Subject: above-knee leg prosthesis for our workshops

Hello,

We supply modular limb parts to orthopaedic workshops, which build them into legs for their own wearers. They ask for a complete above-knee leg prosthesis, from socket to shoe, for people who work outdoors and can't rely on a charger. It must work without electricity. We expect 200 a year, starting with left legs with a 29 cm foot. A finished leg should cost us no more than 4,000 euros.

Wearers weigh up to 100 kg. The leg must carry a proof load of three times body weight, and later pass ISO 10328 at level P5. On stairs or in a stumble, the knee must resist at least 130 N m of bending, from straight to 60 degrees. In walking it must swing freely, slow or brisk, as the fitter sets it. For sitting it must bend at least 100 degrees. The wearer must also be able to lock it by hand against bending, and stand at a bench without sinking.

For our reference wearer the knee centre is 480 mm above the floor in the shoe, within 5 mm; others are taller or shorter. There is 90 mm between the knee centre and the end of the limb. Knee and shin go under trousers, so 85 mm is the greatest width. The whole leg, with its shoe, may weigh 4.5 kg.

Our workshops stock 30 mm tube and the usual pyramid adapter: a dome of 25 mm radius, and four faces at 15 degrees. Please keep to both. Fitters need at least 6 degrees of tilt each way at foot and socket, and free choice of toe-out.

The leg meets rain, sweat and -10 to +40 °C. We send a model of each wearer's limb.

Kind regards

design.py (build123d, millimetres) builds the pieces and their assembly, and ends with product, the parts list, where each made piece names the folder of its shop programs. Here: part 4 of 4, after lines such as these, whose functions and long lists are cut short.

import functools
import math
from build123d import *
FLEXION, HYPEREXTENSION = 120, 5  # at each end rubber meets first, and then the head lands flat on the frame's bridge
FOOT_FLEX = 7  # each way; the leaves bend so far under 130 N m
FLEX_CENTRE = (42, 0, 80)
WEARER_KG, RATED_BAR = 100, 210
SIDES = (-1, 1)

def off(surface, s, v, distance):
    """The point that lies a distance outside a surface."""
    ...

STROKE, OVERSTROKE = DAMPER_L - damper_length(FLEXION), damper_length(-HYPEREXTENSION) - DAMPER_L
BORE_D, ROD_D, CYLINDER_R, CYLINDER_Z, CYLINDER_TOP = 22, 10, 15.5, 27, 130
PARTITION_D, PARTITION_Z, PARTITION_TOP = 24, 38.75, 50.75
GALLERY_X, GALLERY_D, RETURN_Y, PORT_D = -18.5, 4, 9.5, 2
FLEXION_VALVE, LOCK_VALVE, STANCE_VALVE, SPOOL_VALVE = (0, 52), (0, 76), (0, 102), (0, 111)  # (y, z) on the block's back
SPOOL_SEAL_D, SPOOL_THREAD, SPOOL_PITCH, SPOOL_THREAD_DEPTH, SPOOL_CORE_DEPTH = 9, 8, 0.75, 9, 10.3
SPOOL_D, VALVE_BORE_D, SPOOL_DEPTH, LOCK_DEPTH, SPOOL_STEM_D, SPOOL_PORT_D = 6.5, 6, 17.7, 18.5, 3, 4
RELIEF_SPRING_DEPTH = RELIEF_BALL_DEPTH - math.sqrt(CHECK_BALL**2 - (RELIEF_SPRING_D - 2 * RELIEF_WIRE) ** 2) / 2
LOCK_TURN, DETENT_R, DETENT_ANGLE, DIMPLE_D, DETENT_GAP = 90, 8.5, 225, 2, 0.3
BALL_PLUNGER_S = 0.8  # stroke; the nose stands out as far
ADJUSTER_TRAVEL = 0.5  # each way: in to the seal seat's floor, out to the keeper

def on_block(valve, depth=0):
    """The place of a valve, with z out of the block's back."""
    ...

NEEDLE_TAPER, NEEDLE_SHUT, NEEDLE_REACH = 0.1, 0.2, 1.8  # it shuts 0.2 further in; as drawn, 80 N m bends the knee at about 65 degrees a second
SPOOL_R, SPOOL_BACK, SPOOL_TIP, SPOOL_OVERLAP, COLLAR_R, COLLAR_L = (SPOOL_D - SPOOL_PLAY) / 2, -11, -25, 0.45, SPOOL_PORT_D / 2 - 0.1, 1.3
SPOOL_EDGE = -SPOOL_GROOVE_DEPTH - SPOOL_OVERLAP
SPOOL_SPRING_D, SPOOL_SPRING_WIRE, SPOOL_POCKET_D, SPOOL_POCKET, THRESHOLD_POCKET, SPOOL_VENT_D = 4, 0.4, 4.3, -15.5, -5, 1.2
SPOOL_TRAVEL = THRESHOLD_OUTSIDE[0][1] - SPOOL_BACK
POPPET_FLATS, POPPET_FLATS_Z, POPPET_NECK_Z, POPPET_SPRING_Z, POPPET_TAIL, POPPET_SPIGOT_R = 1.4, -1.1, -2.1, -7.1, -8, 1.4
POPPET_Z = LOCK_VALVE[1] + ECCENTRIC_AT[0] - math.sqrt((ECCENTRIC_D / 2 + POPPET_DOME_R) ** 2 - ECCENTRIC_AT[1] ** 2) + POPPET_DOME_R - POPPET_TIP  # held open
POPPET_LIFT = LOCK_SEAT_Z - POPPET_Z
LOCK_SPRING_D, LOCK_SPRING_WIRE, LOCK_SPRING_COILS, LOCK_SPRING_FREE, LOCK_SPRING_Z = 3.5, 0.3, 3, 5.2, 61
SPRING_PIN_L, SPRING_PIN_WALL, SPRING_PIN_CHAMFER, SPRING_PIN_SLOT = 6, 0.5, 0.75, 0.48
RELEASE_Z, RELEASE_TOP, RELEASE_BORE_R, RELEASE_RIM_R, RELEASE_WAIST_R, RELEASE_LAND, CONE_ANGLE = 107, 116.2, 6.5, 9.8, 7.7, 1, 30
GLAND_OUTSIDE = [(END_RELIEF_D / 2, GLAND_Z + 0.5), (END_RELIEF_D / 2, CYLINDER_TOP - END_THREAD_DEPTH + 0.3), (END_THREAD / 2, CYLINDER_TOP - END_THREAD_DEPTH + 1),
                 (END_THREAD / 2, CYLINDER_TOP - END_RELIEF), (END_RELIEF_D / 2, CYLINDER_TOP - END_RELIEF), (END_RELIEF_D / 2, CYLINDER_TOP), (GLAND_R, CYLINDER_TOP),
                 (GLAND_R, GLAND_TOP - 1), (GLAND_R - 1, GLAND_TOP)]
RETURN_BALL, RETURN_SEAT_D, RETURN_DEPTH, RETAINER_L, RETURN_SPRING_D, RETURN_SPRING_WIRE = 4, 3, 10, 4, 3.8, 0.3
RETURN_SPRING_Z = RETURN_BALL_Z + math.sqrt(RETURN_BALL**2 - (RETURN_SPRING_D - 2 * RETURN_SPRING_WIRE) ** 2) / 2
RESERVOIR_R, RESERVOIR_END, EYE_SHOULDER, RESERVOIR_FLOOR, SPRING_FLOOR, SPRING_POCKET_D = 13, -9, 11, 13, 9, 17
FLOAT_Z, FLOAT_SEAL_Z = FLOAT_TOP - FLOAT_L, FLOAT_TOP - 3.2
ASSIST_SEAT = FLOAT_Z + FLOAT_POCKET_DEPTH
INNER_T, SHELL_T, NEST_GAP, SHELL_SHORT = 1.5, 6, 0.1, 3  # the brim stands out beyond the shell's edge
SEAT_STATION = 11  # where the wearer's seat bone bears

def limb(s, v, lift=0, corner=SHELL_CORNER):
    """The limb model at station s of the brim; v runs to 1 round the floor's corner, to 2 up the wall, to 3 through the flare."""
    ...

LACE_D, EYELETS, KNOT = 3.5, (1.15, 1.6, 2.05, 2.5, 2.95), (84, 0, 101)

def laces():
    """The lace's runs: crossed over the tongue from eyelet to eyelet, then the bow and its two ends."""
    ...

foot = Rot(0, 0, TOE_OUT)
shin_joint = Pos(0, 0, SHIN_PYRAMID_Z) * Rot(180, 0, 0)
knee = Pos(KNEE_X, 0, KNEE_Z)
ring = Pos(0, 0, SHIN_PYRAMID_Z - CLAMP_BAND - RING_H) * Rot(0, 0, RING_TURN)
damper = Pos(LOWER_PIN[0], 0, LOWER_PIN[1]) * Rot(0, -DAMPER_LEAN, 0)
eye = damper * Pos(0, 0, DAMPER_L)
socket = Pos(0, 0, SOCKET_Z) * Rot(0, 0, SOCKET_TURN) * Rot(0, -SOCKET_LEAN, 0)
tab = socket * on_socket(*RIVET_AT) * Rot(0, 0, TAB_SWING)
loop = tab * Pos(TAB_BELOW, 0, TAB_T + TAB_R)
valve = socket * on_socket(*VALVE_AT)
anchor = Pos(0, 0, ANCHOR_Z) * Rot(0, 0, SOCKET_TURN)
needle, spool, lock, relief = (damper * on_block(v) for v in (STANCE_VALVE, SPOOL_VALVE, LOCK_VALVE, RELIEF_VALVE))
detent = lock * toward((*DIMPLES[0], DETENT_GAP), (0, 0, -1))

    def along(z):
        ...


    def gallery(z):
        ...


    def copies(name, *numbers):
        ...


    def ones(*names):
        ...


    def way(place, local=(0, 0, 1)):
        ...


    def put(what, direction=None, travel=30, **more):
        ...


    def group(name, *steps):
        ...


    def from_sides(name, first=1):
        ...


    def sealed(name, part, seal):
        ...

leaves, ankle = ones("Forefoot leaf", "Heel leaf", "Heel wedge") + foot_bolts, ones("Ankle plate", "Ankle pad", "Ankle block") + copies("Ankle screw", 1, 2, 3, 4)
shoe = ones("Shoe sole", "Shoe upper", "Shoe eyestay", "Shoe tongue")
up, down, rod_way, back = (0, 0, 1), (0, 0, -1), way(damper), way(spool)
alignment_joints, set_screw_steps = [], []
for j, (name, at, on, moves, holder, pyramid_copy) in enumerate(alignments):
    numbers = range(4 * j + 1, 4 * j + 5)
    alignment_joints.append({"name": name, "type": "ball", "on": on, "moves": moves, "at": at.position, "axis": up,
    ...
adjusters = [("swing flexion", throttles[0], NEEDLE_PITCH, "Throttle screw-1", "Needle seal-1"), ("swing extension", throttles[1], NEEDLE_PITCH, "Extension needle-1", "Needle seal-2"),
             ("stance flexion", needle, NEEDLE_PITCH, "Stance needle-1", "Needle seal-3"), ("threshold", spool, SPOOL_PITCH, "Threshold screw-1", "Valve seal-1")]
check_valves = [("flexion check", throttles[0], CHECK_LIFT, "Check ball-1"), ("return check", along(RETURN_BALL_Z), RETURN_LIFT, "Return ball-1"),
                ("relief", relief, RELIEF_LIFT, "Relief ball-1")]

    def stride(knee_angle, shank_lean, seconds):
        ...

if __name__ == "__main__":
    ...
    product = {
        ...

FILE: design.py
        "bodies": {
            "foot": shoe + ones("Sock", "Foot shell") + leaves,
            "ankle": ankle,
            "pylon": ones("Tube receiver", "Tube"),
            "collar": ones("Tube clamp", "Clamp ring", "Ring screw"),
            # The needles' cages roll at half the knee's speed
            "shank": [*ones("Threaded pyramid", "Stub screw", "Pyramid dowel", "Knee frame", "Shin cover", "Knee cap", "Shin trim", "Inner crescent", "Outer crescent", "Axle",
                            "Axle sleeve", "Damper pin"),
                      *(copy for name in ("Axle cap", "Axle screw", "Thrust washer", "Bearing needles", "Pin washer", "Pin screw", "Flexion pad") for copy in copies(name, 1, 2))],
            "head": [*ones("Knee head", "Bumper", "Bumper seat", "Bumper screw", "Knee pyramid", "Head cover"), "Damper pin-2", *copies("Pin washer", 3, 4), *copies("Pin screw", 3, 4),
                     *(copy for name in ("Head cover screw", "Bearing cup", "Bearing seal") for copy in copies(name, 1, 2)), *copies("Pyramid screw", 1, 2, 3, 4)],
            "cylinder": [*ones("Cylinder", "Reservoir", "Assist spring", "Partition", "Check spring", "Check retainer", "Gland", "Rod wiper", "Partition seal", "Spool spring", "Stop pin",
                               "Keeper", "Relief spring", "Relief screw", "Lock spring", "Spring pin"), "Valve seal-3", *copies("Keeper screw", 1, 2, 3), *copies("Gallery plug", 1, 2, 3, 4),
                         *copies("Flange screw", 1, 2, 3, 4), *(copy for name in ("Eye bush", "Rod seal", "End seal", "Charge seal", "Charge valve") for copy in copies(name, 1, 2))],
            **{name: [screw_copy, seal] for name, _, _, screw_copy, seal in adjusters},
            **{name: [ball] for name, _, _, ball in check_valves},
            "rod": ones("Piston", "Piston rod", "Rod bush", "Piston seal", "Back-up ring"),
            "release ring": ["Release ring-1"],
            "float": ["Floating piston-1", "Piston seal-2"],
            "spool": ["Stance spool-1"],
            "lock": ["Lock valve-1", "Valve seal-2", "Lock lever-1", "Lever washer-1", "Lever screw-1", "Detent body-1"],
            "poppet": ["Lock poppet-1"],
            "detent": ["Detent ball-1"],
            "socket": [*ones("Socket receiver", "Socket anchor", "Anchor screw", "Socket shell", "Inner socket", "Distal plate", "Valve seat", "Valve gasket",
                             "Valve cap", "Rivet post", "Rivet cap", "Floor button", "Floor gasket"), *copies("Socket screw", 1, 2, 3, 4)],
            "tab": ["Strap tab-1"],
            "loop": ["Strap loop-1"],
            **{f"set screw {k}": [f"Set screw-{k}"] for k in range(1, 13)},
        },
        # Every thread has thread locker, but for those of the adjusters, the lock, the charge valves, the two clamps, and the socket's connector, button and valve.
        "joins": [
            ["Bumper-1", "Knee head-1", "press"],
            *([copy, "Knee frame-1", "glue"] for copy in copies("Flexion pad", 1, 2)),
            ["Pyramid dowel-1", "Knee frame-1", "press"],
            ["Tube-1", "Tube receiver-1", "glue"],
            ["Clamp ring-1", "Tube clamp-1", "clamp"],
            *([f"{name}-1", "Shin cover-1", "glue"] for name in ("Knee cap", "Shin trim", "Inner crescent", "Outer crescent")),
            *([copy, "Knee head-1", "press"] for copy in (*copies("Bearing cup", 1, 2), *copies("Bearing seal", 1, 2))),
            *([copy, "Reservoir-1", "press"] for copy in copies("Eye bush", 1, 2)),
            *([copy, "Cylinder-1", "press"] for copy in (*copies("Gallery plug", 1, 2, 3, 4), "Stop pin-1", "Spring pin-1")),
            ["Rod bush-1", "Piston rod-1", "press"],
            ["Rod wiper-1", "Gland-1", "press"],
            ["Rivet cap-1", "Rivet post-1", "press"],  # set with a die, which spreads the post in the cap
        ],
        "joints": [
            {"name": "foot spring", "type": "hinge", "on": "foot", "moves": "ankle", "at": (foot * Pos(FLEX_CENTRE)).position, "axis": way(foot, (0, 1, 0)),
             "range": [-FOOT_FLEX, FOOT_FLEX], "flexes": "Forefoot leaf-1"},
            *alignment_joints[:5],
            {"name": "toe-out", "type": "hinge", "on": "pylon", "moves": "collar", "at": shin_joint.position, "axis": up, "holds_by": ["Tube clamp-1", "Tube-1"]},
            *alignment_joints[5:10],
            {"name": "knee", "type": "hinge", "on": "shank", "moves": "head", "at": knee.position, "axis": (0, -1, 0), "range": [-HYPEREXTENSION, FLEXION], "holds_by": "load"},
            *alignment_joints[10:],
            {"name": "damper swing", "type": "hinge", "on": "shank", "moves": "cylinder", "at": damper.position, "axis": (0, 1, 0)},
            {"name": "damper stroke", "type": "slide", "on": "cylinder", "moves": "rod", "at": eye.position, "axis": rod_way, "range": [-STROKE, OVERSTROKE]},
            {"name": "reservoir", "type": "slide", "on": "cylinder", "moves": "float", "at": along(FLOAT_Z).position, "axis": rod_way,
             "range": [travel * (ROD_D / BORE_D) ** 2 for travel in (-STROKE, OVERSTROKE)], "holds_by": "load"},
            {"name": "release", "type": "slide", "on": "cylinder", "moves": "release ring", "at": along(RELEASE_Z).position, "axis": rod_way, "range": [0, GLAND_OUTSIDE[0][1] - RELEASE_TOP]},
            {"name": "stance valve", "type": "slide", "on": "cylinder", "moves": "spool", "at": spool.position, "axis": back, "range": [0, SPOOL_TRAVEL]},
            {"name": "lock", "type": "screw", "on": "cylinder", "moves": "lock", "at": lock.position, "axis": back, "pitch": SPOOL_PITCH, "range": [-LOCK_TURN, 0],
             "holds_by": ["Detent ball-1", "Cylinder-1"]},
            {"name": "poppet", "type": "slide", "on": "cylinder", "moves": "poppet", "at": gallery(POPPET_Z).position, "axis": rod_way, "range": [0, POPPET_LIFT]},
            {"name": "detent", "type": "slide", "on": "lock", "moves": "detent", "at": detent.position, "axis": back, "range": [0, BALL_PLUNGER_S]},
            *({"name": name, "type": "screw", "on": "cylinder", "moves": name, "at": at.position, "axis": back, "pitch": pitch,
               "range": [-360 * (NEEDLE_SHUT if at is needle else ADJUSTER_TRAVEL) / pitch, 360 * ADJUSTER_TRAVEL / pitch], "holds_by": [seal, "Cylinder-1"]} for name, at, pitch, _, seal in adjusters),
            *({"name": name, "type": "slide", "on": "cylinder", "moves": name, "at": at.position, "axis": way(at), "range": [0, lift], "holds_by": "load"}
              for name, at, lift, _ in check_valves),
            {"name": "strap tab", "type": "hinge", "on": "socket", "moves": "tab", "at": tab.position, "axis": way(tab), "holds_by": ["Rivet cap-1", "Strap tab-1"]},
            {"name": "strap loop", "type": "hinge", "on": "tab", "moves": "loop", "at": loop.position, "axis": way(loop, (0, 1, 0)), "slack": True},
        ],
        "loops": [{"between": ["rod", "head"], "at": eye.position, "axis": (0, 1, 0)}],
        "followers": [{"joint": "release", "between": ["Release ring-1", "Piston-1"], "toward": -1},
                      {"joint": "stance valve", "between": ["Stance spool-1", "Release ring-1"], "toward": -1},
                      {"joint": "poppet", "between": ["Lock poppet-1", "Lock valve-1"], "toward": 1},
                      {"joint": "detent", "between": ["Detent ball-1", "Cylinder-1"], "toward": -1}],
        "stops": [*({"joint": "knee", "at": angle, "between": ["Knee head-1", "Knee frame-1"]} for angle in (-HYPEREXTENSION, FLEXION)),
                  *({"joint": "lock", "at": angle, "between": ["Lock lever-1", "Stop pin-1"]} for angle in (-LOCK_TURN, 0)),
                  {"joint": "poppet", "at": POPPET_LIFT, "between": ["Lock poppet-1", "Cylinder-1"]}],
        "bends": [["Bumper-1", "Knee frame-1"], *([pad, "Knee head-1"] for pad in copies("Flexion pad", 1, 2)), ["Heel wedge-1", "Ankle plate-1"], ["Sock-1", "Ankle block-1"]],
        "springs": [{"copy": "Assist spring-1", "from": ["cylinder", along(SPRING_FLOOR).position], "to": ["float", along(ASSIST_SEAT).position]},
                    {"copy": "Spool spring-1", "from": ["spool", (spool * Pos(0, 0, SPOOL_POCKET)).position], "to": ["threshold", (spool * Pos(0, 0, THRESHOLD_POCKET)).position]},
                    {"copy": "Relief spring-1", "from": ["relief", (relief * Pos(0, 0, -RELIEF_SPRING_DEPTH)).position],
                     "to": ["cylinder", (relief * Pos(0, 0, THRESHOLD_POCKET - ADJUSTER_TRAVEL)).position]},
                    {"copy": "Lock spring-1", "from": ["cylinder", gallery(LOCK_SPRING_Z).position], "to": ["poppet", gallery(POPPET_Z + POPPET_SPRING_Z).position]},
                    {"copy": "Check spring-1", "from": ["return check", along(RETURN_SPRING_Z).position], "to": ["cylinder", along(PARTITION_TOP - RETAINER_L).position]}],
        # The leg is passive: the wearer's hip and weight move it, and it has no supply, motor or sensor. The only cord is the trainer's lace.
        "cables": [{"d": LACE_D, "finish": "#0e0e0e fabric", "through": [["foot", (foot * Pos(at)).position, way(foot, (ahead - behind).normalized())]
                                                                         for behind, at, ahead in zip(run[:1] + run, run, run[1:] + run[-1:])]} for run in laces()],
        "order": [
            put(leaves + ankle), put("Foot shell-1", in_place="opened"), put("Sock-1", in_place="opened"), put(shoe, in_place="tied"),
            group("pylon", put("Tube receiver-1"), put("Tube-1", up)), put("@pylon", up), *set_screw_steps[0],
            group("collar", put("Tube clamp-1"), put("Clamp ring-1", down), put("Ring screw-1", way(ring, (0, -1, 0)))), put("@collar", up, 40),
            group("knee",
                  put("Knee frame-1"), put("Pyramid dowel-1", down, 10), put("Threaded pyramid-1", down), put("Stub screw-1", up, 20),
                  put(copies("Flexion pad", 1, 2), (-1, 0, 0), 10),
                  group("damper",
                        put("Cylinder-1"), sealed("lock", "Lock valve-1", "Valve seal-2"), put("@lock", back, 22),
                        put("Lock poppet-1", -rod_way, 50), put("Lock spring-1", -rod_way, 40), put("Spring pin-1", -rod_way, 40),
                        put(copies("Gallery plug", 1, 3), -rod_way, 20), put(copies("Gallery plug", 2, 4), rod_way, 20), put("Stop pin-1", back, 10),
                        put("Release ring-1", rod_way),
                        group("rod", put("Piston rod-1"), put("Rod bush-1", (0, 1, 0), 15),
                              group("gland", put("Gland-1"), put([*copies("Rod seal", 1, 2), "End seal-1"], in_place="opened"), put("Rod wiper-1", rod_way, 10)),
                              put("@gland", -rod_way, 50)),
                        put("@rod", rod_way, 40),
                        group("piston", put("Piston-1"), put("Back-up ring-1", in_place="opened"), put("Piston seal-1", in_place="opened")), put("@piston", -rod_way, 90),
                        group("partition", put("Partition-1"), put("Partition seal-1", in_place="opened"), put("Return ball-1", rod_way, 15), put("Check spring-1", rod_way, 15),
                              put("Check retainer-1", rod_way, 10)),
                        put("@partition", -rod_way, 35),
                        group("reservoir", put("Reservoir-1"), *from_sides("Eye bush"), put("End seal-2", in_place="opened"), put("Assist spring-1", rod_way, 40),
                              sealed("float", "Floating piston-1", "Piston seal-2"), put("@float", rod_way)),
                        put("@reservoir", -rod_way), put(copies("Flange screw", 1, 2, 3, 4), -rod_way, 15), put(ones("Check ball", "Relief ball"), back, 20),
                        put("Relief spring-1", back, 20), sealed("relief", "Relief screw-1", "Valve seal-3"), put("@relief", back, 15),
                        put(copies("Charge seal", 1, 2), back, 10), put(copies("Charge valve", 1, 2), back, 10),
                        sealed("flexion", "Throttle screw-1", "Needle seal-1"), put("@flexion", back, 20),
                        sealed("extension", "Extension needle-1", "Needle seal-2"), put("@extension", back, 20),
                        sealed("stance", "Stance needle-1", "Needle seal-3"), put("@stance", back, 22),
                        put("Stance spool-1", back), put("Spool spring-1", back), sealed("threshold", "Threshold screw-1", "Valve seal-1"), put("@threshold", back, 15),
                        put("Keeper-1", back, 10), put(copies("Keeper screw", 1, 2, 3), back, 10),
                        put("Lock lever-1", back, 10), put("Lever washer-1", back, 10), put("Lever screw-1", back, 10), put(ones("Detent body", "Detent ball"), back, 10)),
                  put("@damper", rod_way, 210), put("Damper pin-1", (0, -1, 0), 55), *from_sides("Pin washer"), *from_sides("Pin screw"),
                  group("head", put("Knee head-1"),
                        *(put([f"Bearing cup-{k}", f"Bearing needles-{k}"], (0, side, 0), 25) for k, side in enumerate(SIDES, 1)), *from_sides("Bearing seal"),
                        put("Axle sleeve-1", (0, -1, 0), 55), *from_sides("Thrust washer"), put("Bumper screw-1", up, 20), put("Bumper seat-1", down, 20), put("Bumper-1", down, 15),
                        put("Knee pyramid-1", up, 10), put(copies("Pyramid screw", 1, 2, 3, 4), up), put("Head cover-1", (1, 0, 0), 50),
                        put(copies("Head cover screw", 1, 2), (1, 0, 0), 15)),
                  put("@head", up, 50), put("Axle-1", (0, -1, 0), 70), put("Damper pin-2", (0, -1, 0), 55), *from_sides("Pin washer", 3), *from_sides("Pin screw", 3),
                  group("cover", put("Shin cover-1"), put("Knee cap-1", (1, 0, 0), 50), put("Shin trim-1", (1, 0, 0), 50), put("Inner crescent-1", (0, -1, 0)),
                        put("Outer crescent-1", (0, 1, 0))),
                  put("@cover", down, 230), *from_sides("Axle cap"), *from_sides("Axle screw")),
            put("@knee", up), *set_screw_steps[1],
            group("socket",
                  put("Socket shell-1"), put("Distal plate-1", path=[(0, 0, SHELL_T + 1), way(socket) * 380]), put("Socket anchor-1", down), put(copies("Socket screw", 1, 2, 3, 4), down),
                  put("Socket receiver-1", down), put("Anchor screw-1", way(anchor, (1, 0, 0))),
                  group("loop", put("Strap loop-1"), put("Strap tab-1", -way(tab), 25, turn={"at": loop.position, "axis": way(loop, (0, 1, 0)), "angle": 90})),
                  put("Rivet post-1", -way(tab), 15), put("@loop", way(tab)), put("Rivet cap-1", way(tab), 15),
                  put("Inner socket-1", way(socket), 380), put("Floor gasket-1", up), put("Floor button-1", up),
                  put("Valve seat-1", -way(valve), 15), put("Valve gasket-1", way(valve), 15), put("Valve cap-1", way(valve), 15)),
            put("@socket", up), *set_screw_steps[2],
        ],
        "show": [*[stride(15, -5, 0.4), stride(0, 3, 0.4), stride(-3.5, FOOT_FLEX, 0.3), stride(58, FOOT_FLEX, 0.5), stride(2, 0, 0.5)] * 2,
                 stride(100, FOOT_FLEX, 1.4), stride(0, 0, 1.2)],
        "tolerances": {"Stance spool": {"features": [{"at": (SPOOL_R, 0, (SPOOL_EDGE + SPOOL_BACK) / 2), "size": "h5", "ra": 0.2}]},
                       "Cylinder": {"features": [{"at": on_block(SPOOL_VALVE, -SPOOL_BACK).position, "d": SPOOL_D, "size": "H6"}]}},
        "carries": [{"on": ["Socket shell-1"], "newtons": 10 * WEARER_KG}],
        "spec": {"grams": 3600,
                 "size": [None, None, 900],
                 "loads": [{"on": "Distal plate-1", "newtons": 3 * 9.81 * WEARER_KG, "way": down}, {"in": "Cylinder-1", "bar": RATED_BAR},
                           {"on": "Socket shell-1", "newtons": 10 * WEARER_KG, "way": down, "at": (socket * Pos(off(limb, SEAT_STATION, 2.5, INNER_T + NEST_GAP))).position}],
                 "flows": [{"of": "hydraulic oil", "bar": RATED_BAR, "open": {"lock": 0}, "shut": {"lock": -LOCK_TURN}, "bore": PORT_D,
                            "in": gallery(LOCK_SPRING_Z - SPRING_PIN_L / 2).position, "out": gallery(LOCK_VALVE[1] + 10).position}]},
        "stands": False,  # it is worn: the wearer's limb holds it upright
    }
